**Kick-off: worm gear speed reducer for conveyor and feeder drives**

Builders of small conveyors, mixers and feeders want a right-angle worm gear reducer that slides straight onto the driven shaft and needs no oil service. We plan 20,000 a year at a factory cost under 60 dollars.

**Duty**
- Ratio exactly 20:1, input 1,750 rpm, running both ways.
- 35 Nm at the output from a 0.5 kW motor.
- Side loads of 2,000 N at the end of the output and 180 N at the middle of the input shaft end.
- 5,000 hours at full load, in runs of up to eight hours, in still air up to 30 °C.
- Rotary play at the output below half a degree, because feeders reverse.
- No oil on the goods, and no topping up.

**What it must fit**
- Driven shaft: 18 mm, with a 6 mm DIN 6885 key. The hub on it is 64 mm long.
- Motor coupling: takes an 11 h6 shaft end, 30 mm long, with a 4 mm key. Its axis runs 44.6 mm above the driven shaft, and the shaft's shoulder stands 54 mm from the driven shaft's axis.
- Machine plate: 5 mm thick, with a 50 mm locating bore and four holes for M6 screws on a 65 mm circle. Its face lies 3 mm beyond the hub's end. Half the machines have the plate on the left and half on the right, with the motor on the same end.

**Limits**
- At most 155 mm along the input shaft, 135 mm high and 80 mm along the driven shaft.
- At most 2.3 kg, as one fitter holds it in place while fixing it.

We are a casting and machining works. The gear shop has no thread grinder and hobs only ordinary spur and helical teeth. Our pressure castings are sound only up to 7 mm thick.

# The design

**What the duty asks of the gears**

At 87.5 rpm, 35 Nm is 321 W. I size the parts for 39 Nm, 2,300 N at the output and 220 N at the input, about a tenth or more over the brief. The 0.5 kW motor sets a floor of 64% on efficiency.

The axes are 44.6 mm apart, so a larger wheel means a thinner worm. Two starts and 40 teeth of module 1.7 give a 68 mm wheel, a 21.2 mm worm and a lead angle of 9.1 degrees. With friction of 0.05, efficiency is tan 9.1° / tan 12.0°, or about 75%, and the motor gives 428 W. Module 1.5 would give a 60 mm wheel, a 29.2 mm worm and 67%. That needs 480 W, too near the limit.

One start and 20 teeth of module 3.4 has the same lead, but cuts the worm's root to 13.8 mm. The shank must stay below the root, so it could no longer form a shoulder for a 15 mm bearing. With module 1.7 the root is 17.2 mm and the shank 17 mm.

Thrust along the worm is 2 x 39,000 / 68 = 1,150 N, and it reverses with the drive.

**One barrel, two open sides**

A housing split through the worm's axis would be easy to load, but the joint would cross the bearing seats and the oil. I keep the housing whole: a barrel for the worm above a round chamber for the wheel. One 32 mm bore runs through the barrel for all the worm's bearings.

A closed rear wall would save a cover, but fix the machine plate to one side. I leave both sides open, with equal 76 mm registers and screw circles. The flange cover then fits left or right without turning the motor end round.

The housing and covers are aluminium. Iron weighs about 2.7 times as much in the same walls and would use up far more than the 0.3 kg in hand. The barrel's bosses have 10 mm above the bore, too thick for our pressure die, so the housing is gravity die-cast in A356. It has 2 degrees of draft in the chamber and at least 1 mm of stock on the bored faces. Four fins below the chamber lie along the worm.

The covers have mostly thinner sections and are pressure die-cast in A380. Troughs separate the seal boss, bearing boss and register, so that none becomes a solid lump. The flange cover's four pads still miss the 7 mm limit: 8 mm stands between the spigot's bore and each cored screw hole, and must be cored thinner before release. Register, bearing pocket and seal bore are turned in one chucking.

**Holding the worm while the housing grows**

A bearing at each end, each taking thrust one way, is the simplest layout. But over some 70 mm, aluminium outgrows steel by about 0.04 mm for a 60 K rise, and all of it becomes end play. So a pair of 7201 B angular-contact bearings at the tail takes thrust both ways, between two retaining rings. The 6002 at the input floats in the bore.

The worm is 31CrMoV9, turned and threaded to size from tempered bar, then nitrided. Case-hardening would need a quench, and we cannot grind a distorted thread afterwards. Journals are ground and flanks polished.

**Bronze only where it slides**

A wheel and 64 mm hub in one piece of bronze would waste the dearest metal, so the price aim decides a CuSn12 rim on a cast-iron hub. The rim is 17 mm wide and turned from continuous-cast tube.

It is shrunk on a 45 mm H7/u6 seat. The loosest fit has 0.045 mm of interference, and at 90 °C the bronze outgrows the iron by about 0.024 mm, so 0.021 mm stays. A 6 mm key backs it up: 39,000 / 22.5 = 1,733 N on 8 x 2.5 mm of straight flank is 87 MPa.

Straight helical teeth would suit our hobber, but touch the worm at points. I want teeth that wrap round it and touch along lines. For now that means five-axis milling.

**Fitting bearing and seal inside a 64 mm hub**

The hub is sand-cast and turned, its bore reamed and keyway broached, and its journals and rim seat ground in one holding. The output bearings are 16006, 30 x 55 x 9 mm. The usual 13 mm wide bearing of that bore would push the 7 mm seal past the hub's end. As drawn, the seal ends 30.5 mm from the middle and the hub 32 mm.

A 2,300 N side load at the hub's end bends it to about 15 MPa at the bearing, before the keyway's notch effect.

**Oil and play**

The fill is 0.075 l of synthetic oil, which the wheel lifts to the mesh. Three lip seals, a pressed cap and two O-rings close the unit. There is no plug or vent to leak or to pay for. Each O-ring's 1.5 mm cord sits in a 1.2 mm gap, a 20% squeeze.

The cover registers are 76 H7/h7, with at most 0.06 mm of play, because they set the distance between the gears. Shim packs limit end play at assembly to 0.05 mm beyond the bearings' own clearance.

Bearings, seals, cap, O-rings, retaining rings, shims, keys and screws are all bought in standard sizes.

**Getting the worm past the wheel**

1. Fit the inner retaining ring in the barrel.
2. Key the hub, drop on the rim at 180 °C, press on the output bearings and put the wheel in the chamber.
3. Close the rear with its cover, O-ring and shims.
4. Press the 6002 on the worm and screw the worm in, tail first. The shank clears the wheel's throat by 0.4 mm.
5. Press the pair on the tail, then add shims, outer retaining ring and shaft ring.
6. Set the output shims by the contact pattern, fit the front cover and tighten all eight screws.
7. Press in the cap and output seals, meter in the oil, press in the input seal and fit the key.

**Check against the brief**

- Ratio: met, 40 / 2 = 20.
- Shaft end, bore, axis distance, plate face and either-side mounting: met as drawn. The shaft end is 11 h6 x 30 mm with a 4 mm key, its shoulder at 54 mm and its axis at 44.6 mm. The 64 mm hub has an 18 H7 bore and a 6 mm keyway. The plate face lies 35 - 32 = 3 mm beyond it, with a 50 h8 spigot and four M6 holes on 65 mm, and the cover fits both sides.
- Size: met, 138 mm long, 120 mm high and 71.5 mm wide, over spigot and screw heads, against 155, 135 and 80 mm.
- Mass: met as drawn, 2.0 kg against 2.3 kg; the fan described below must fit in the difference.
- Torque and side loads: to be tested. The wheel key's 87 MPa, with no help from the shrink fit, compares with about 150 MPa at which the bronze yields. Thrust toward the motor needs testing most, as the wheel chamber cuts into the inner retaining ring's groove.
- Motor power: to be tested, 428 W expected.
- Life: to be tested for wheel wear. At the brief's loads the input bearing carries up to about 0.63 kN, and (5.85 / 0.63)³ million turns is some 7,600 h. An output bearing carries up to 3.5 kN, and (11.2 / 3.5)³ million turns is some 6,200 h. The worm's pair, at an estimated 0.83 kN, reaches about 7,300 h.
- Play: to be tested. Half a degree is 0.30 mm at the pitch circle. Backlash of 0.15 mm, 0.02 mm from the registers and 0.05 mm of end play make 0.22 mm, before bearing clearance.
- Eight-hour runs in still air: missed as drawn, and the main weakness. About 107 W must leave, and the nitrile seals want oil below 90 °C, which is 60 K above the air. The housing and covers have some 0.055 m² of surface, and at an estimated 10 W/m²K they shed only 0.055 x 10 x 60 = 33 W. I expect full load without pauses to need a steel plate or moving air. The brief promises neither, so before release the worm's tail must be led out through a lip seal in place of the cap, to turn a guarded fan within the 17 mm of length in hand and at added cost. The fan's blades and air path are still to be worked out: they must bring 107 / (0.055 x 60) = 32 W/m²K over the whole surface, from a guard that the machine plate keeps under 70 mm across. An eight-hour run at full load must then keep the oil below 90 °C. The model still has the cap and no fan.
- No leaks or topping up: to be tested. Without a vent, pressure rises by an estimated 0.3 bar at 80 °C.
- Cost: missed as long as the rim's teeth are milled, since that work alone would cost more than 60 dollars; not costed for hobbed teeth. The bronze rim on an iron hub, cast housing and covers, standard bearings and plug-free housing serve it.

Two further points stay open. Milling a rim's teeth takes an estimated 89 minutes, which misses 20,000 a year, so volume production waits for a worm hob. That must be bought and proved on our hobber, or the rims bought in ready cut. And at a 9 degree lead the load can drive the unit backwards, so a hanging load needs a brake. None is in the model, and the brief does not say whether any machine needs one.

design.py (build123d, millimetres) builds the pieces and their assembly, and ends with product, the parts list, where each made piece names the folder of its shop programs. Its other words: bodies: what moves as one, the first standing still; joins: how the copies of a body hold; joints: a tree, each at 0 in the pose drawn; flexible: thin and springy; couples: gears, screws, belts and cables; order: each copy with the way it comes from, and how far; show: about six seconds of the product at work; stands: false if it is held, hung or bolted down; mounted: what a wall, door or bench holds; yearly: how many are made in a year; spec: the ratings, loads, sizes and flows of such a product; lead: screwed in along its way; fills: oil, gas, sand, potting or vacuum in a vessel, not drawn; tolerances: datums, sizes and fits that matter, by piece.

FILE: design.py
"""Worm gear speed reducer, size 44, 20:1, with a solid input shaft and a hollow output."""
from math import acos, atan2, cos, degrees, hypot, pi, radians, sin, sqrt, tan

from build123d import *


CENTRES = 44.6
AXIS_Z = 49.5  # output axis above the fin tips
DRAFT, BLEND = 2, 1.5
LEAD_IN, LEAD_IN_ANGLE, EDGE = 1, 30, 0.5  # chamfers
DRILL_POINT, TAP_RUN_OUT = 140, 1.6  # degrees and pitches
RELIEF_DEPTH, RELIEF_W = 0.3, 2  # grinding relief after DIN 509 E

# Gears: right hand, DIN 3975 form A
STARTS, TEETH, MODULE, PRESSURE_ANGLE = 2, 40, 1.7, 20
BACKLASH, TIP_CLEARANCE, CROWNING = 0.15, 0.3, 0.04
FLANK_FOOT, ROOT_CLEARANCE = 0.1, 0.5  # the wheel's flanks and round roots, beyond the worm's tip
WORM_L, ROOT_W = 24, 1.3
WHEEL_D, WHEEL_W, WHEEL_CHAMFER = 73, 17, 2
PITCH, WHEEL_PD = pi * MODULE, TEETH * MODULE
LEAD, WORM_PD = STARTS * PITCH, 2 * CENTRES - WHEEL_PD
WORM_D, THROAT_R = WORM_PD + 2 * MODULE, WORM_PD / 2 - MODULE
WORM_ROOT_D = 2 * (THROAT_R - TIP_CLEARANCE)

# Bought parts and their seats
WORM_JOURNAL_D, WORM_SEAT_D, INPUT_BEARING_W = 15, 32, 9  # ISO 15 bearing 6002, which floats
TAIL_D, WORM_BEARING_W = 12, 10  # two ISO 15 bearings 7201 B face to face, which take the thrust both ways
HUB_D, HUB_SEAT_D, HUB_BEARING_W = 30, 55, 9  # ISO 15 bearing 16006
TIGHT, TRACK_UNDER = 0.01, 0.03  # bearing journals k6; seal tracks h9, so that the bearings slip over them
INPUT_SEAL_D, OUTPUT_SEAL_D, SEAL_W, SEAL_OVERSIZE = 35, 40, 7, 0.3  # DIN 3760 seals 15 x 35 x 7 and 30 x 40 x 7
SEAL_BEAD_D, SEAL_BEAD_R = 26, 0.3
CAP_W, CAP_WALL = 5, 1.5
RING_T, RING_GROOVE_D, RING_GROOVE_W = 1.2, 33.7, 1.3  # DIN 472 ring 32
RING_BORE, RING_OFFSET, RING_GAP, EYE_PCD, EYE_ANGLE, EYE_D = 28.7, 0.7, 8, 27.4, 25, 2.5
CLIP_T, CLIP_GROOVE_D, CLIP_GROOVE_W = 1, 11.5, 1.1  # DIN 471 ring 12
CLIP_D, CLIP_OFFSET, CLIP_GAP, CLIP_EYE_PCD, CLIP_EYE_ANGLE, CLIP_EYE_D = 14.3, 0.4, 2, 14.7, 20, 1.7
SHIM_BORE, SHIM_D, TAIL_SHIM_BORE, TAIL_SHIM_D, HUB_SHIM_BORE, HUB_SHIM_D = 22, 31.9, 12.1, 18, 45, 54.9  # DIN 988
# Shim packs are made up to the measured gaps, less 0 to 0.05, and centre the wheel; each is drawn as one ring
SHIM_T = 0.5
ORING_BORE, ORING_CORD = 73, 1.5  # metric trade size
SCREW_D, SCREW_PITCH, SCREW_L, SCREW_HEAD_D, SOCKET_AF, SOCKET_DEPTH = 5, 0.8, 12, 8.5, 4, 2.75  # ISO 4762
SCREWS, SCREW_PCD, SCREW_HOLE_D = 4, 87, 5.5
KEY_W, KEY_L, KEY_DEPTH = 4, 20, 2.5  # DIN 6885 A
WHEEL_KEY_W, WHEEL_KEY_L, WHEEL_KEY_DEPTH, RIM_KEYWAY_DEPTH = 6, 14, 3.5, 2.8  # DIN 6885 A
KEY_TIGHT = 0.02  # keyseats P9

# Housing: x along the worm, y along the output
INPUT_FACE, BLIND_FACE = 49, -54
BOSS_D, BOSS_X, BOSS_SLOPE, BARREL_W = 52, 30, 35, 43
NECK_D, NECK_TOP = 46, 19
WAIST_D, RIM_D, RIM_Y, JOINT_Y = 90, 98, 18, 24
FINS, FIN_PITCH, FIN_T, FIN_L, FIN_H, FIN_SLOPE = 4, 8.8, 2.8, 77, 42, 7
CHAMBER_D, SCREW_DEPTH = 76, 10
WORM_SHOULDER, TAIL_SHOULDER = 31, 26
SEAL_FLOOR = INPUT_FACE - EDGE - SEAL_W
SHIM_X = TAIL_SHOULDER + 2 * WORM_BEARING_W
INNER_RING_X, BLIND_RING_X = TAIL_SHOULDER - RING_T, SHIM_X + SHIM_T
RING_GROOVES = [INNER_RING_X, BLIND_RING_X + RING_T - RING_GROOVE_W]  # toward the blind end
HOUSING_STOCK = 1  # gravity die: the solid bosses and their roots are over the 7 mm that a pressure die fills soundly
CAST_ENDS = [(1, INPUT_FACE + HOUSING_STOCK), (-1, BLIND_FACE - HOUSING_STOCK)]

# Covers: z outward from the middle of the housing
COVER_FACE, RECESS_D, RECESS_Z, DOME_D, DOME_Z, SEAL_MOUTH = 28.5, 75.5, 26, 62, 32.5, 31.5
SPIGOT_D, SPIGOT_BORE, SPIGOT_Z = 50 - 0.02, 44.5, 38  # h8
PADS, PAD_W, PAD_OUT = 4, 12, 39.5
MOUNT_Z, MOUNT_PCD, MOUNT_THREAD, MOUNT_PITCH = 35, 65, 6, 1
MOUNT_DEPTH, PAD_BOSS_D, PAD_CORE_D, PAD_CORE_L = 13, 8, 4.5, 12
REGISTER_D, REGISTER_Z, HUB_SHOULDER, TROUGH_Z = CHAMBER_D - 0.015, 18, 13, 28.5  # the register, H7/h7, sets the centre distance
ORING_Z, ORING_GROOVE_D, ORING_GROOVE_W = 21.5, 73.6, 2
POCKET_Z = HUB_SHOULDER + HUB_BEARING_W + SHIM_T
COVER_STOCK = 0.5

# Worm shaft: z from the middle of the thread
INPUT_D, INPUT_PLAY, INPUT_L, INPUT_SHOULDER = 11, 0.005, 30, 54  # h6 shaft end
SHANK_D, WORM_TAIL = 17, -50  # the shank is both bearing shoulders, and passes the wheel's throat
WORM_TRACK, CLIP_GROOVE_Z = WORM_SHOULDER + INPUT_BEARING_W + EDGE, -BLIND_RING_X - CLIP_T
CENTRE_D, CENTRE_MOUTH, CENTRE_DEPTH = 2.5, 5.3, 5.5  # DIN 332 A
WORM_NOSE = INPUT_SHOULDER + INPUT_L
KEY_Z = INPUT_SHOULDER + INPUT_L / 2

# Output hub
HUB_L, BORE_D, KEYWAY_W, KEYWAY_ACROSS = 64, 18, 6, 20.8  # H7 bore, DIN 6885 keyway
BORE_LAND, BORE_RELIEF_D, HUB_COLLAR_D = 24.5, 19, 35
DISC_D, DISC_TIGHT, HUB_FLANGE_D, HUB_FLANGE_Z = 45, 0.078, 50, 11.5  # the rim's seat, H7/u6, and its shoulder
HUB_TRACK = HUB_SHOULDER + HUB_BEARING_W + EDGE
WHEEL_TURN = 13 * 360 / TEETH

UPRIGHT = (Align.CENTER, Align.CENTER, Align.MIN)
WORM_PLANE = Plane.YZ.shift_origin((0, 0, CENTRES))
COVER_SIDES = [Rot(90, 0, 0), Rot(-90, 0, 0)]
SCREW_PLACES = [(p.position.X, p.position.Y) for p in PolarLocations(SCREW_PCD / 2, SCREWS, 45)]
MOUNT_PLACES = [(p.position.X, p.position.Y) for p in PolarLocations(MOUNT_PCD / 2, PADS)]


def lean(depth, angle=DRAFT):
    return depth * tan(radians(angle))


def point_length(d, angle=DRILL_POINT):
    return lean(d / 2, 90 - angle / 2)


def outline(*corners):
    """A polygon; a third number rounds that corner."""
    with BuildSketch() as sketch:
        with BuildLine():
            FilletPolyline([c[:2] for c in corners], radius=[sum(c[2:]) for c in corners], close=True)
        make_face()
    return sketch.sketch


def turned(*corners):
    """A half section of (radius, z) corners, revolved about z."""
    with BuildPart() as part:
        with BuildSketch(Plane.XZ):
            add(outline(*corners))
        revolve(axis=Axis.Z)
    return part.part


def mirrored(corners):
    return [(r, -z, *blend) for r, z, *blend in reversed(corners)]


def relief(r, z):
    """Grinding relief between a shoulder at z and the journal above it."""
    return [(r - RELIEF_DEPTH, z, 0.4), (r - RELIEF_DEPTH, z + RELIEF_W / 2), (r, z + RELIEF_W)]


def journal(d, shoulder, track):
    """A bearing's journal above its shoulder, and the step down to the seal's track."""
    return [*relief((d + TIGHT) / 2, shoulder), ((d + TIGHT) / 2, track), ((d - TRACK_UNDER) / 2, track)]


def tapped_hole(d, pitch, depth):
    """Below z = 0: the thread, then the tap drill's run-out and point."""
    core_r, thread = (d - pitch) / 2, depth - TAP_RUN_OUT * pitch
    return turned((0, 0), (d / 2, 0), (d / 2, -thread), (core_r, -thread), (core_r, -depth), (0, -depth - point_length(d - pitch)))


def barrel():
    """Two bearing bosses with a flat-topped neck between them, about z."""
    boss_r, foot_r = BOSS_D / 2, NECK_TOP - 2
    foot = BOSS_X - lean(boss_r - foot_r, BOSS_SLOPE)
    with BuildPart() as part:
        with BuildSketch() as neck:
            Circle(NECK_D / 2)
            split(bisect_by=Plane.XZ.offset(-NECK_TOP))
            fillet(neck.vertices().group_by(Axis.Y)[-1], 5)
        extrude(amount=BOSS_X, both=True)
        for way, end in CAST_ENDS:
            end_r = boss_r - lean(abs(end) - BOSS_X, DRAFT / 2)
            add(turned((0, way * foot), (foot_r, way * foot), (boss_r, way * BOSS_X, 3), (end_r, end), (0, end)))
            fillet(part.edges(Select.NEW), 2)
        Box(BARREL_W, 2 * BOSS_D, 4 * INPUT_FACE, mode=Mode.INTERSECT)
        fillet(part.edges(Select.NEW).filter_by(Axis.Y, reverse=True), 2.5)
    return part.part


def fin():
    grow, taper = lean(FIN_H, FIN_SLOPE), lean(FIN_H)
    with BuildPart() as part:
        Wedge(FIN_L, FIN_H, FIN_T, -grow, -taper, FIN_L + grow, FIN_T + taper, rotation=(90, 0, 0), align=(Align.CENTER, Align.MIN, Align.CENTER))
        fillet(part.edges(), 1.2)
    return part.part


def chamber_core():
    mouth_r, face = CHAMBER_D / 2 - HOUSING_STOCK, JOINT_Y + HOUSING_STOCK
    return turned((0, 0), (mouth_r - lean(face), 0), (mouth_r, face), (0, face))


def housing_casting():
    waist_r, rim_r, face = WAIST_D / 2, RIM_D / 2, JOINT_Y + HOUSING_STOCK
    side = [(waist_r, RIM_Y - 0.5, 2 * BLEND), (rim_r, RIM_Y), (rim_r - lean(face - RIM_Y), face), (0, face)]
    with BuildPart() as part:
        # Wheel chamber with a rim for each cover, blended into the barrel
        with Locations(COVER_SIDES[0] * Rot(0, 0, 90)):
            add(turned(*side, *mirrored(side)))
        with Locations(WORM_PLANE):
            add(barrel())
        fillet(part.edges(Select.NEW), BLEND)
        with Locations((0, 0, -AXIS_Z)), GridLocations(0, FIN_PITCH, 1, FINS):
            add(fin())
        fillet(part.edges(Select.NEW), 1)
        # Beads for the lower cover screws
        with BuildSketch(Plane.XZ) as beads:
            half = SCREW_PLACES[0][0] + SCREW_D
            Trapezoid(2 * (half + lean(half)), half, 90 - DRAFT, rotation=180, align=(Align.CENTER, Align.MIN))
            fillet(beads.vertices(), SCREW_D)
        extrude(amount=RIM_Y + 1, both=True)
        # Cored chamber and barrel
        core_r = WORM_SEAT_D / 2 - HOUSING_STOCK - lean(HOUSING_STOCK - BLIND_FACE, DRAFT / 2)
        with Locations(*COVER_SIDES):
            add(chamber_core(), mode=Mode.SUBTRACT)
        for way, end in CAST_ENDS:
            with Locations(WORM_PLANE):
                add(turned((0, 0), (core_r, 0), (core_r + lean(way * end, DRAFT / 2), end), (0, end)), mode=Mode.SUBTRACT)
    return part.part


def make_housing():
    chamber_r, flare = CHAMBER_D / 2, lean(LEAD_IN, LEAD_IN_ANGLE)
    with BuildPart() as part:
        add(housing_casting())
        # Barrel: end faces, the seal's counterbore, one bore right through for all bearings, ring grooves
        for way, face, d, depth in ((1, INPUT_FACE, INPUT_SEAL_D, INPUT_FACE - SEAL_FLOOR), (-1, BLIND_FACE, WORM_SEAT_D, INPUT_FACE - BLIND_FACE)):
            with Locations(Location((face, 0, CENTRES), (0, 90 * way, 0))):
                Cylinder(BOSS_D / 2, 2 * HOUSING_STOCK, align=UPRIGHT, mode=Mode.SUBTRACT)
                CounterSinkHole(d / 2, d / 2 + flare, depth, 2 * LEAD_IN_ANGLE)
        with Locations([WORM_PLANE.offset(-x - RING_GROOVE_W) for x in RING_GROOVES]):
            Cylinder(RING_GROOVE_D / 2, RING_GROOVE_W, align=UPRIGHT, mode=Mode.SUBTRACT)
        # Cover sides: face, register bore, tapped holes
        with Locations(*COVER_SIDES), Locations((0, 0, JOINT_Y)):
            Cylinder(RIM_D, 2 * HOUSING_STOCK, align=UPRIGHT, mode=Mode.SUBTRACT)
            CounterSinkHole(chamber_r, chamber_r + flare, JOINT_Y, 2 * LEAD_IN_ANGLE)
            with Locations(SCREW_PLACES):
                add(tapped_hole(SCREW_D, SCREW_PITCH, SCREW_DEPTH), mode=Mode.SUBTRACT)
    return part.part


def cover_disc(*dome):
    """What both cover castings share; dome leads from the recess to the seal's mouth."""
    rim_r, recess_r = RIM_D / 2, RECESS_D / 2
    seal_r, pocket_r, register_r = OUTPUT_SEAL_D / 2 - COVER_STOCK, HUB_SEAT_D / 2 - COVER_STOCK, CHAMBER_D / 2 + COVER_STOCK
    joint, floor = JOINT_Y - COVER_STOCK, POCKET_Z - COVER_STOCK
    # Seal boss, bearing boss and register, with cored troughs between them
    inside = [(seal_r - 0.25, SEAL_MOUTH), (seal_r + 0.25, POCKET_Z + COVER_STOCK), (seal_r + 3, POCKET_Z + COVER_STOCK, 0.5), (seal_r + 3.4, TROUGH_Z, 0.9),
              (pocket_r - 1.9, TROUGH_Z, 0.9), (pocket_r - 1.5, floor), (pocket_r - 0.25, floor, 0.8), (pocket_r + 0.25, HUB_SHOULDER),
              (pocket_r + 3.5, HUB_SHOULDER, 0.8), (pocket_r + 4, POCKET_Z, 1), (register_r - 5, POCKET_Z, 1), (register_r - 4.5, REGISTER_Z, 0.8),
              (register_r - 0.2, REGISTER_Z), (register_r + 0.1, joint, 0.8), (rim_r, joint)]
    face = [(rim_r - lean(COVER_FACE - joint), COVER_FACE, 0.5), (recess_r, COVER_FACE, 0.5), (recess_r - 1, RECESS_Z, 1.5), (DOME_D / 2, RECESS_Z, 1.5)]
    return turned(*inside, *face, *dome)


def plain_cover_casting():
    return cover_disc((DOME_D / 2 - 1, SEAL_MOUTH, 2))  # flat-topped bearing dome


def flange_cover_casting():
    spigot_r, bore_r, top = SPIGOT_D / 2 + COVER_STOCK, SPIGOT_BORE / 2, SPIGOT_Z + COVER_STOCK
    with BuildPart() as part:
        add(cover_disc((DOME_D / 2 - 1, DOME_Z, 6), (bore_r + 1, MOUNT_Z), (bore_r, SEAL_MOUTH)))
        # Mounting pads, each backed by a boss in the trough
        with BuildPart(mode=Mode.PRIVATE) as pad:
            with BuildSketch(Plane.XY.offset(MOUNT_Z + COVER_STOCK)):
                add(outline((spigot_r - COVER_STOCK, -PAD_W / 2, 5.5), (PAD_OUT, -PAD_W / 2, 2), (PAD_OUT, PAD_W / 2, 2), (spigot_r - COVER_STOCK, PAD_W / 2, 5.5)))
            extrude(amount=JOINT_Y - MOUNT_Z)
            draft(pad.faces().filter_by(Axis.Z, reverse=True), Plane.XY.offset(MOUNT_Z), DRAFT)
            Cylinder(HUB_SEAT_D / 2, SEAL_MOUTH - 2, align=UPRIGHT, mode=Mode.SUBTRACT)
        with PolarLocations(0, PADS):
            add(pad.part)
        fillet(part.edges(Select.NEW), 0.8)
        with Locations([(x, y, REGISTER_Z + COVER_STOCK) for x, y in MOUNT_PLACES]):
            Cone(PAD_BOSS_D / 2, PAD_BOSS_D / 2 + 0.3, JOINT_Y - REGISTER_Z, align=UPRIGHT)
        add(turned((spigot_r + 3, SEAL_MOUTH - 0.5), (spigot_r, MOUNT_Z, 2), (spigot_r - 0.2, top), (bore_r, top),
                   (bore_r - 0.5, SEAL_MOUTH, 0.6), (OUTPUT_SEAL_D / 2, SEAL_MOUTH)))
        with Locations([(x, y, MOUNT_Z + COVER_STOCK - PAD_CORE_L) for x, y in MOUNT_PLACES]):
            Cone(PAD_CORE_D / 2 - lean(PAD_CORE_L, 3), PAD_CORE_D / 2, PAD_CORE_L, align=UPRIGHT, mode=Mode.SUBTRACT)
    return part.part


def machined_cover(casting):
    seal_r, pocket_r, register_r, groove_r = OUTPUT_SEAL_D / 2, HUB_SEAT_D / 2, REGISTER_D / 2, ORING_GROOVE_D / 2
    low, high = ORING_Z - ORING_GROOVE_W / 2, ORING_Z + ORING_GROOVE_W / 2
    with BuildPart() as part:
        add(casting)
        # Bearing pocket and seal bore
        add(turned((0, HUB_SHOULDER), (pocket_r + EDGE, HUB_SHOULDER), (pocket_r, HUB_SHOULDER + EDGE), (pocket_r, POCKET_Z), (seal_r, POCKET_Z),
                   (seal_r, SEAL_MOUTH - EDGE), (seal_r + lean(EDGE, LEAD_IN_ANGLE), SEAL_MOUTH), (0, SEAL_MOUTH)), mode=Mode.SUBTRACT)
        # Register, O-ring groove and joint face
        add(turned((register_r - EDGE, REGISTER_Z), (register_r, REGISTER_Z + EDGE), (register_r, low), (groove_r, low), (groove_r, high), (register_r, high),
                   (register_r, JOINT_Y), (RIM_D, JOINT_Y), (RIM_D, REGISTER_Z)), mode=Mode.SUBTRACT)
        with Locations(SCREW_PLACES):
            Hole(SCREW_HOLE_D / 2)
    return part.part


def make_plain_cover():
    return machined_cover(plain_cover_casting())


def make_flange_cover():
    spigot_r = SPIGOT_D / 2
    with BuildPart() as part:
        add(machined_cover(flange_cover_casting()))
        # Mounting face: spigot 50 h8, four M6 on 65
        add(turned((0, SPIGOT_Z), (spigot_r - EDGE, SPIGOT_Z), (spigot_r, SPIGOT_Z - EDGE), (spigot_r, MOUNT_Z),
                   (RIM_D, MOUNT_Z), (RIM_D, SPIGOT_Z + 1), (0, SPIGOT_Z + 1)), mode=Mode.SUBTRACT)
        with Locations([(x, y, MOUNT_Z) for x, y in MOUNT_PLACES]):
            add(tapped_hole(MOUNT_THREAD, MOUNT_PITCH, MOUNT_DEPTH), mode=Mode.SUBTRACT)
    return part.part


def make_worm_shaft():
    tail_r, track_r, input_r = (TAIL_D + TIGHT) / 2, (WORM_JOURNAL_D - TRACK_UNDER) / 2, (INPUT_D - INPUT_PLAY) / 2
    shank_r, tip_r = SHANK_D / 2, WORM_D / 2
    crest = [(tip_r, WORM_L / 2), (shank_r, WORM_L / 2 + tip_r - shank_r)]
    with BuildPart() as part:
        add(turned((0, WORM_TAIL), (tail_r - EDGE, WORM_TAIL), (tail_r, WORM_TAIL + EDGE), *mirrored(relief(tail_r, TAIL_SHOULDER)), (shank_r, -TAIL_SHOULDER),
                   *mirrored(crest), *crest, (shank_r, WORM_SHOULDER), *journal(WORM_JOURNAL_D, WORM_SHOULDER, WORM_TRACK),
                   (track_r, INPUT_SHOULDER - EDGE), (track_r - EDGE, INPUT_SHOULDER), *relief(input_r, INPUT_SHOULDER),
                   (input_r, WORM_NOSE - LEAD_IN), (input_r - LEAD_IN, WORM_NOSE), (0, WORM_NOSE)))
        with Locations((0, 0, CLIP_GROOVE_Z)):
            add(make_washer(CLIP_GROOVE_D, SHANK_D, CLIP_GROOVE_W), mode=Mode.SUBTRACT)
        with BuildPart(mode=Mode.PRIVATE) as groove:
            with BuildLine():
                path = Helix(LEAD, LEAD, WORM_PD / 2)
            with BuildSketch(Plane.XZ):
                root_r, out_r = WORM_ROOT_D / 2, tip_r + 0.5
                mouth = ROOT_W / 2 + lean(out_r - root_r, PRESSURE_ANGLE)
                Polygon((root_r, -ROOT_W / 2), (out_r, -mouth), (out_r, mouth), (root_r, ROOT_W / 2))
            sweep(path=path, is_frenet=True)
        for turn in range(-5, 4):
            with Locations((0, 0, turn * PITCH)):
                add(groove.part, mode=Mode.SUBTRACT)
        with BuildSketch(Plane.ZX.offset(input_r - KEY_DEPTH)):
            with Locations((KEY_Z, 0)):
                SlotCenterToCenter(KEY_L - KEY_W, KEY_W - KEY_TIGHT)
        extrude(amount=KEY_W, mode=Mode.SUBTRACT)
        with Locations((0, 0, WORM_NOSE), Location((0, 0, WORM_TAIL), (180, 0, 0))):
            CounterSinkHole(CENTRE_D / 2, CENTRE_MOUTH / 2, CENTRE_DEPTH, 60)
    return part.part


def make_output_hub():
    bore_r, relief_r, track_r, collar_r, end = BORE_D / 2, BORE_RELIEF_D / 2, (HUB_D - TRACK_UNDER) / 2, HUB_COLLAR_D / 2, HUB_L / 2
    seat_r, flange_r, face, land = (DISC_D + DISC_TIGHT) / 2, HUB_FLANGE_D / 2, WHEEL_W / 2, end - BORE_LAND
    half = [(collar_r, HUB_SHOULDER), *journal(HUB_D, HUB_SHOULDER, HUB_TRACK), (track_r, end - LEAD_IN), (track_r - lean(LEAD_IN, LEAD_IN_ANGLE), end),
            (bore_r + EDGE, end), (bore_r, end - EDGE), (bore_r, land), (relief_r, land)]
    seat = [(collar_r, -HUB_FLANGE_Z), (flange_r, -HUB_FLANGE_Z), (flange_r, -face), *relief(seat_r, -face),
            (seat_r, face - EDGE), (seat_r - EDGE, face), (collar_r, face)]
    with BuildPart() as part:
        add(turned(*half, *mirrored(half), *seat))
        with BuildSketch():
            Rectangle(KEYWAY_ACROSS - bore_r, KEYWAY_W, align=(Align.MIN, Align.CENTER))
        extrude(amount=end, both=True, mode=Mode.SUBTRACT)
        with BuildSketch(Plane.YZ.offset(DISC_D / 2 - WHEEL_KEY_DEPTH)):
            SlotCenterToCenter(WHEEL_KEY_L - WHEEL_KEY_W, WHEEL_KEY_W - KEY_TIGHT, rotation=90)
        extrude(amount=WHEEL_KEY_W, mode=Mode.SUBTRACT)
    return part.part


def flank_angle(r, z, side):
    """How far round the wheel the thread reaches at (r, z) while it rolls through the mesh."""
    def reach(roll):
        depth = CENTRES - r * cos(roll)
        half = (PITCH - ROOT_W + BACKLASH) / 2 - lean(hypot(depth, z) - WORM_ROOT_D / 2, PRESSURE_ANGLE) + CROWNING * (2 * z / WHEEL_W) ** 2
        return side * (roll * WHEEL_PD / 2 - r * sin(roll) + LEAD * atan2(z, depth) / (2 * pi)) + half

    limit = acos(min(wheel_root(z) / r, 1))
    return side * max(reach(limit * i / 50) for i in range(-50, 51)) / (WHEEL_PD / 2)


def wheel_root(z, clearance=FLANK_FOOT):
    return CENTRES - sqrt((WORM_D / 2 + clearance) ** 2 - z ** 2)


def tooth_gap(z):
    """Section at z of the gap that the worm generates, about the x axis."""
    radii = [wheel_root(z) + 3 * MODULE * (i / 6) ** 1.5 for i in range(7)]
    left, right = ([Vector(r, 0).rotate(Axis.Z, degrees(flank_angle(r, z, side))) for r in radii] for side in (1, -1))
    with BuildSketch() as gap:
        with BuildLine():
            Spline(left)
            Spline(right)
            Spline(left[0], (left[0] + right[0]).normalized() * wheel_root(z, ROOT_CLEARANCE), right[0])
            Line(left[-1], right[-1])
        make_face()
    return gap.sketch


def make_wheel_rim():
    with BuildPart() as part:
        with BuildSketch(Plane.XZ):
            with Locations((DISC_D / 2, 0)):
                Rectangle((WHEEL_D - DISC_D) / 2, WHEEL_W, align=(Align.MIN, Align.CENTER))
            chamfer(vertices().group_by(Axis.X)[0].sort_by(Axis.Y)[0], EDGE)
            chamfer(vertices().group_by(Axis.X)[-1], WHEEL_CHAMFER)
            with Locations((CENTRES, 0)):
                Circle(THROAT_R, mode=Mode.SUBTRACT)
        revolve(axis=Axis.Z)
        with BuildSketch():
            Rectangle(DISC_D / 2 + RIM_KEYWAY_DEPTH, WHEEL_KEY_W, align=(Align.MIN, Align.CENTER))
        extrude(amount=WHEEL_W, both=True, mode=Mode.SUBTRACT)
        # The teeth wrap round the worm and touch it along lines; the crowning eases their ends and lets the oil in
        with BuildPart(mode=Mode.PRIVATE) as gap:
            for i in range(-4, 5):
                z = i * (WHEEL_W + 1) / 8
                with BuildSketch(Plane.XY.offset(z)):
                    add(tooth_gap(z))
            loft()
        with PolarLocations(0, TEETH, 180 / TEETH):
            add(gap.part, mode=Mode.SUBTRACT)
    return part.part


def make_washer(bore, outside, width):
    with BuildPart() as part:
        Cylinder(outside / 2, width, align=UPRIGHT)
        Hole(bore / 2)
    return part.part


def make_bearing(bore, outside, width):
    """The inner ring, and the outer ring with the balls."""
    race = bore + 0.32 * (outside - bore)
    return make_washer(bore, race, width), make_washer(race + 0.1, outside, width)


def make_lip_seal(shaft, seat):
    """Open to the oil at z = 0; lip and jacket are drawn as moulded, into shaft and seat."""
    r, out = shaft / 2, (seat + SEAL_OVERSIZE) / 2
    return turned((out, 0), (out, SEAL_W, 0.5), (out - 2, SEAL_W), (out - 2.3, SEAL_W - 0.3), (r + 1.8, SEAL_W - 0.3), (r + 1.5, SEAL_W), (r + 0.1, SEAL_W),
                  (r + 0.6, 4.5), (r - 0.3, 2), (r + 0.5, 1), (r + 2, 1), (r + 2, SEAL_W - 2), (out - 1.5, SEAL_W - 2), (out - 1.5, 0))


def make_input_seal():
    with BuildPart() as part:
        add(make_lip_seal(WORM_JOURNAL_D, INPUT_SEAL_D))
        with Locations((0, 0, SEAL_W - SEAL_BEAD_R)):
            Torus(SEAL_BEAD_D / 2, SEAL_BEAD_R)
    return part.part


def make_end_cap():
    out = (WORM_SEAT_D + SEAL_OVERSIZE) / 2
    return turned((out, 0), (out, CAP_W, 0.5), (0, CAP_W), (0, CAP_W - CAP_WALL), (out - CAP_WALL, CAP_W - CAP_WALL), (out - CAP_WALL, 0))


def make_retaining_ring():
    with BuildPart() as part:
        with BuildSketch():
            Circle(RING_GROOVE_D / 2)
            with Locations((RING_OFFSET, 0)):
                Circle(RING_BORE / 2, mode=Mode.SUBTRACT)
            with PolarLocations(EYE_PCD / 2, 2, -EYE_ANGLE, 2 * EYE_ANGLE, endpoint=True):
                Circle(EYE_D)
                Circle(EYE_D / 2, mode=Mode.SUBTRACT)
            Rectangle(RING_GROOVE_D, RING_GAP, align=(Align.MIN, Align.CENTER), mode=Mode.SUBTRACT)
        extrude(amount=RING_T)
    return part.part


def make_shaft_ring():
    with BuildPart() as part:
        with BuildSketch():
            with Locations((-CLIP_OFFSET, 0)):
                Circle(CLIP_D / 2)
            with PolarLocations(CLIP_EYE_PCD / 2, 2, -CLIP_EYE_ANGLE, 2 * CLIP_EYE_ANGLE, endpoint=True):
                Circle(CLIP_EYE_D)
                Circle(CLIP_EYE_D / 2, mode=Mode.SUBTRACT)
            Circle(CLIP_GROOVE_D / 2, mode=Mode.SUBTRACT)
            Rectangle(CLIP_D, CLIP_GAP, align=(Align.MIN, Align.CENTER), mode=Mode.SUBTRACT)
        extrude(amount=CLIP_T)
    return part.part


def make_o_ring():
    with BuildPart() as part:
        Torus((ORING_BORE + ORING_CORD) / 2, ORING_CORD / 2)
    return part.part


def make_key(width, length):
    with BuildPart() as part:
        with BuildSketch():
            SlotOverall(length, width)
        extrude(amount=width)
    return part.part


def make_screw():
    r, head_r = SCREW_D / 2, SCREW_HEAD_D / 2
    with BuildPart() as part:
        add(turned((0, -SCREW_L), (r - EDGE, -SCREW_L), (r, EDGE - SCREW_L), (r, 0), (head_r, 0), (head_r, SCREW_D, EDGE), (0, SCREW_D)))
        with BuildSketch(Plane.XY.offset(SCREW_D)):
            RegularPolygon(SOCKET_AF / 2, 6, major_radius=False)
        extrude(amount=-SOCKET_DEPTH, mode=Mode.SUBTRACT)
    return part.part


if __name__ == "__main__":
    centre = Location((0, 0, AXIS_Z))
    front, rear = sides = [centre * side for side in COVER_SIDES]
    near, far = [Location((0, 0, AXIS_Z + CENTRES), (0, angle, 0)) for angle in (90, -90)]
    wheel = front * Rot(0, 0, WHEEL_TURN)
    pair = [far * Pos(0, 0, TAIL_SHOULDER + i * WORM_BEARING_W) for i in (0, 1)]
    worm_inner, worm_outer = make_bearing(TAIL_D, WORM_SEAT_D, WORM_BEARING_W)
    input_inner, input_outer = make_bearing(WORM_JOURNAL_D, WORM_SEAT_D, INPUT_BEARING_W)
    hub_inner, hub_outer = make_bearing(HUB_D, HUB_SEAT_D, HUB_BEARING_W)
    output_seal, ring, o_ring, screw = make_lip_seal(HUB_D, OUTPUT_SEAL_D), make_retaining_ring(), make_o_ring(), make_screw()
    assembly = Compound(children=[
        centre * make_housing(),  # Housing-1
        front * make_flange_cover(),  # Flange cover-1
        rear * make_plain_cover(),  # Plain cover-1
        near * make_worm_shaft(),  # Worm shaft-1
        wheel * make_output_hub(),  # Output hub-1
        wheel * make_wheel_rim(),  # Wheel rim-1
        wheel * Location((DISC_D / 2 - WHEEL_KEY_DEPTH, 0, 0), (0, 90, 0)) * make_key(WHEEL_KEY_W, WHEEL_KEY_L),  # Wheel key-1
        *[place * worm_inner for place in pair],  # Worm bearing inner ring
        *[place * worm_outer for place in pair],  # Worm bearing outer ring
        near * Pos(0, 0, WORM_SHOULDER) * input_inner,  # Input bearing inner ring-1
        near * Pos(0, 0, WORM_SHOULDER) * input_outer,  # Input bearing outer ring-1
        *[side * Pos(0, 0, HUB_SHOULDER) * hub_inner for side in sides],  # Output bearing inner ring
        *[side * Pos(0, 0, HUB_SHOULDER) * hub_outer for side in sides],  # Output bearing outer ring
        *[far * Pos(0, 0, x) * Rot(0, 0, 180) * ring for x in (INNER_RING_X, BLIND_RING_X)],  # Retaining ring
        far * Pos(0, 0, BLIND_RING_X) * make_shaft_ring(),  # Shaft ring-1
        far * Pos(0, 0, SHIM_X) * make_washer(SHIM_BORE, SHIM_D, SHIM_T),  # Shim-1
        far * Pos(0, 0, SHIM_X) * make_washer(TAIL_SHIM_BORE, TAIL_SHIM_D, SHIM_T),  # Shaft shim-1
        *[side * Pos(0, 0, POCKET_Z - SHIM_T) * make_washer(HUB_SHIM_BORE, HUB_SHIM_D, SHIM_T) for side in sides],  # Output shim
        near * Pos(0, 0, SEAL_FLOOR) * make_input_seal(),  # Input seal-1
        far * Pos(0, 0, -BLIND_FACE - CAP_W) * make_end_cap(),  # End cap-1
        *[side * Pos(0, 0, SEAL_MOUTH - LEAD_IN - SEAL_W) * output_seal for side in sides],  # Output seal
        *[side * Pos(0, 0, ORING_Z) * o_ring for side in sides],  # O-ring
        *[side * Pos(x, y, COVER_FACE) * screw for side in sides for x, y in SCREW_PLACES],  # Cover screw
        Location((KEY_Z, INPUT_D / 2 - KEY_DEPTH, AXIS_Z + CENTRES), (-90, 0, 0)) * make_key(KEY_W, KEY_L),  # Input key-1
    ])

product = {
    "name": "Worm gear speed reducer, size 44, 20:1",
    "yearly": 20000,
    "pieces": {
        "Housing": {"folder": "housing", "material": "aluminium A356", "finish": "cast aluminium"},
        "Flange cover": {"folder": "flange_cover", "material": "aluminium A380", "finish": "cast aluminium"},
        "Plain cover": {"folder": "plain_cover", "material": "aluminium A380", "finish": "cast aluminium"},
        "Worm shaft": {"folder": "worm_shaft", "material": "nitriding steel 31CrMoV9", "finish": "steel"},
        "Output hub": {"folder": "output_hub", "material": "cast iron", "finish": "steel"},  # bright machined iron
        "Wheel rim": {"folder": "wheel_rim", "material": "bronze CuSn12", "finish": "bronze"},
        "Worm bearing inner ring": {"bought": "angular contact ball bearing 7201 B, 12 x 32 x 10, for pairing", "material": "bearing steel 100Cr6", "finish": "steel", "grams": 11},
        "Worm bearing outer ring": {"bought": "angular contact ball bearing 7201 B, 12 x 32 x 10, for pairing", "material": "bearing steel 100Cr6", "finish": "steel", "grams": 25},
        "Input bearing inner ring": {"bought": "BEARING 6002"},
        "Input bearing outer ring": {"bought": "BEARING 6002"},
        "Output bearing inner ring": {"bought": "ball bearing 16006, 30 x 55 x 9", "material": "bearing steel 100Cr6", "finish": "steel", "grams": 30},
        "Output bearing outer ring": {"bought": "ball bearing 16006, 30 x 55 x 9", "material": "bearing steel 100Cr6", "finish": "steel", "grams": 55},
        "Retaining ring": {"bought": "circlip DIN 472 32 x 1.2", "material": "spring steel", "finish": "blackened steel", "flexible": True},
        "Shaft ring": {"bought": "circlip DIN 471 12 x 1", "material": "spring steel", "finish": "blackened steel", "flexible": True},
        "Shim": {"bought": "shim pack DIN 988 22 x 32 x 0.5 nominal, of rings 0.1, 0.15, 0.2 and 0.5", "material": "steel DC01", "finish": "steel"},
        "Shaft shim": {"bought": "shim pack DIN 988 12 x 18 x 0.5 nominal, of rings 0.1, 0.15, 0.2 and 0.5", "material": "steel DC01", "finish": "steel"},
        "Output shim": {"bought": "shim pack DIN 988 45 x 55 x 0.5 nominal, of rings 0.1, 0.15, 0.2 and 0.5", "material": "steel DC01", "finish": "steel"},
        "Input seal": {"bought": "radial shaft seal DIN 3760 A 15 x 35 x 7 NBR", "material": "rubber NBR", "finish": "black rubber", "grams": 9},
        "Output seal": {"bought": "radial shaft seal DIN 3760 A 30 x 40 x 7 NBR", "material": "rubber NBR", "finish": "black rubber", "grams": 7},
        "End cap": {"bought": "sealing cap 32 x 5, NBR on steel", "material": "rubber NBR", "finish": "black rubber", "grams": 7},
        "O-ring": {"bought": f"ORING {ORING_BORE}x{ORING_CORD}", "material": "rubber NBR"},
        "Cover screw": {"bought": f"ISO4762 M{SCREW_D}x{SCREW_L}", "finish": "zinc steel"},
        "Input key": {"bought": "parallel key DIN 6885 A 4 x 4 x 20", "material": "steel C45", "finish": "steel"},
        "Wheel key": {"bought": "parallel key DIN 6885 A 6 x 6 x 14", "material": "steel C45", "finish": "steel"},
    },
    "tolerances": {  # the registers, 76 h7, and the rim's seat, 45 u6, are drawn at the middle of their bands
        **{cover: {"features": [{"at": [REGISTER_D / 2, 0, ORING_Z + way * ORING_GROOVE_W], "size": "js7"} for way in (-1, 1)]} for cover in ("Flange cover", "Plain cover")},
        "Output hub": {"features": [{"at": [0, (DISC_D + DISC_TIGHT) / 2, 0], "size": "js6"}]},
    },
    "bodies": {
        "housing": ["Housing-1"],
        "worm": ["Worm shaft-1", "Input key-1", "Worm bearing inner ring-1", "Worm bearing inner ring-2", "Input bearing inner ring-1", "Shaft shim-1", "Shaft ring-1"],
        "wheel": ["Output hub-1", "Wheel rim-1", "Wheel key-1", "Output bearing inner ring-1", "Output bearing inner ring-2"],
    },
    "joins": [
        ["Wheel rim-1", "Output hub-1", "press"],
        ["Wheel key-1", "Output hub-1", "press"],
        ["Input key-1", "Worm shaft-1", "press"],
        ["Input bearing inner ring-1", "Worm shaft-1", "press"],
        *[[f"Worm bearing inner ring-{i}", "Worm shaft-1", "press"] for i in (1, 2)],
        *[[f"Output bearing inner ring-{i}", "Output hub-1", "press"] for i in (1, 2)],
        ["Input seal-1", "Housing-1", "press"],
        ["End cap-1", "Housing-1", "press"],
        ["Output seal-1", "Flange cover-1", "press"],
        ["Output seal-2", "Plain cover-1", "press"],
    ],
    "joints": [
        {"name": "input", "type": "hinge", "on": "housing", "moves": "worm", "at": [0, 0, AXIS_Z + CENTRES], "axis": [1, 0, 0]},
        {"name": "output", "type": "hinge", "on": "housing", "moves": "wheel", "at": [0, 0, AXIS_Z], "axis": [0, -1, 0]},
    ],
    "couples": [{"follows": "output", "drive": "input", "ratio": STARTS / TEETH, "between": ["Wheel rim-1", "Worm shaft-1"], "starts": STARTS}],
    "order": [
        {"put": ["Housing-1"]},
        {"put": ["Retaining ring-1"], "from": [-1, 0, 0], "travel": 35},  # the rings go in on pliers and spring into their grooves
        {"group": "wheel", "steps": [
            {"put": ["Output hub-1"]},
            {"put": ["Wheel key-1"], "from": [cos(radians(WHEEL_TURN)), 0, sin(radians(WHEEL_TURN))], "travel": 10},
            {"put": ["Wheel rim-1"], "from": [0, -1, 0], "travel": 45},  # warmed to 180 C
            {"put": ["Output bearing inner ring-1", "Output bearing outer ring-1"], "from": [0, -1, 0], "travel": 25},
            {"put": ["Output bearing inner ring-2", "Output bearing outer ring-2"], "from": [0, 1, 0], "travel": 25}]},
        {"put": ["@wheel"], "from": [0, -1, 0], "travel": 60},
        # The O-rings are stretched over the registers, and the shims stuck in with grease
        {"group": "rear", "steps": [{"put": ["Plain cover-1"]}, {"put": ["O-ring-2", "Output shim-2"], "from": [0, -1, 0], "travel": 15}]},
        {"put": ["@rear"], "from": [0, 1, 0], "travel": 25},
        {"group": "worm", "steps": [
            {"put": ["Worm shaft-1"]},
            {"put": ["Input bearing inner ring-1", "Input bearing outer ring-1"], "from": [1, 0, 0], "travel": 60}]},
        {"put": ["@worm"], "from": [1, 0, 0], "travel": 105, "lead": LEAD, "at": [0, 0, AXIS_Z + CENTRES]},
        # The pair is pressed on by its inner rings, with the shaft's nose on an anvil
        *[{"put": [f"Worm bearing inner ring-{i}", f"Worm bearing outer ring-{i}"], "from": [-1, 0, 0], "travel": 35} for i in (1, 2)],
        {"put": ["Shim-1", "Shaft shim-1"], "from": [-1, 0, 0], "travel": 15},
        {"put": ["Retaining ring-2", "Shaft ring-1"], "from": [-1, 0, 0], "travel": 15},
        # The output shims are settled by the contact pattern before the front is closed
        {"group": "front", "steps": [{"put": ["Flange cover-1"]}, {"put": ["O-ring-1", "Output shim-1"], "from": [0, 1, 0], "travel": 15}]},
        {"put": ["@front"], "from": [0, -1, 0], "travel": 25},
        # The screws are set to 5 Nm with a thread locker, which is not drawn
        {"put": [f"Cover screw-{i}" for i in (1, 2, 3, 4)], "from": [0, -1, 0], "travel": 25},
        {"put": [f"Cover screw-{i}" for i in (5, 6, 7, 8)], "from": [0, 1, 0], "travel": 25},
        {"put": ["End cap-1"], "from": [-1, 0, 0], "travel": 15},
        # The seals go on over a tapered, slit sleeve, which spares the lip and lets the air out
        {"put": ["Output seal-1"], "from": [0, -1, 0], "travel": 20},
        {"put": ["Output seal-2"], "from": [0, 1, 0], "travel": 20},
        {"put": ["Input seal-1"], "from": [1, 0, 0], "travel": 50},  # the oil is metered in just before
        {"put": ["Input key-1"], "from": [0, 1, 0], "travel": 10},
    ],
    "show": [{"move": {"input": 3600}, "seconds": 6, "steady": True}],
    "fills": [{"in": "Housing-1", "of": "synthetic gear oil", "litres": 0.075}],
    "spec": {
        "size": [WORM_NOSE - BLIND_FACE, SPIGOT_Z + COVER_FACE + SCREW_D, AXIS_Z + CENTRES + BOSS_D / 2],
        "grams": 2000,
        "mates": [["Worm shaft-1", "keyed shaft 11"], ["Output hub-1", "keyed hub 18"], ["Flange cover-1", "PCD 65"], ["Flange cover-1", "M6"]],
        "work": [{"drive": "input", "by": "motor", "out": "output", "travel": 360 * STARTS / TEETH, "newtons": 39000, "rated": 2600}],
        "loads": [
            {"joint": "output", "newton_metres": 39},
            {"on": "Output hub-1", "newtons": 2300, "way": [0, 0, -1], "at": [0, -HUB_L / 2, AXIS_Z]},
            {"on": "Worm shaft-1", "newtons": 220, "way": [0, 0, -1], "at": [KEY_Z, 0, AXIS_Z + CENTRES]},
        ],
    },
    "stands": False,  # it rests on its fins, but works only bolted by the flange cover
    "mounted": ["Flange cover-1"],
}
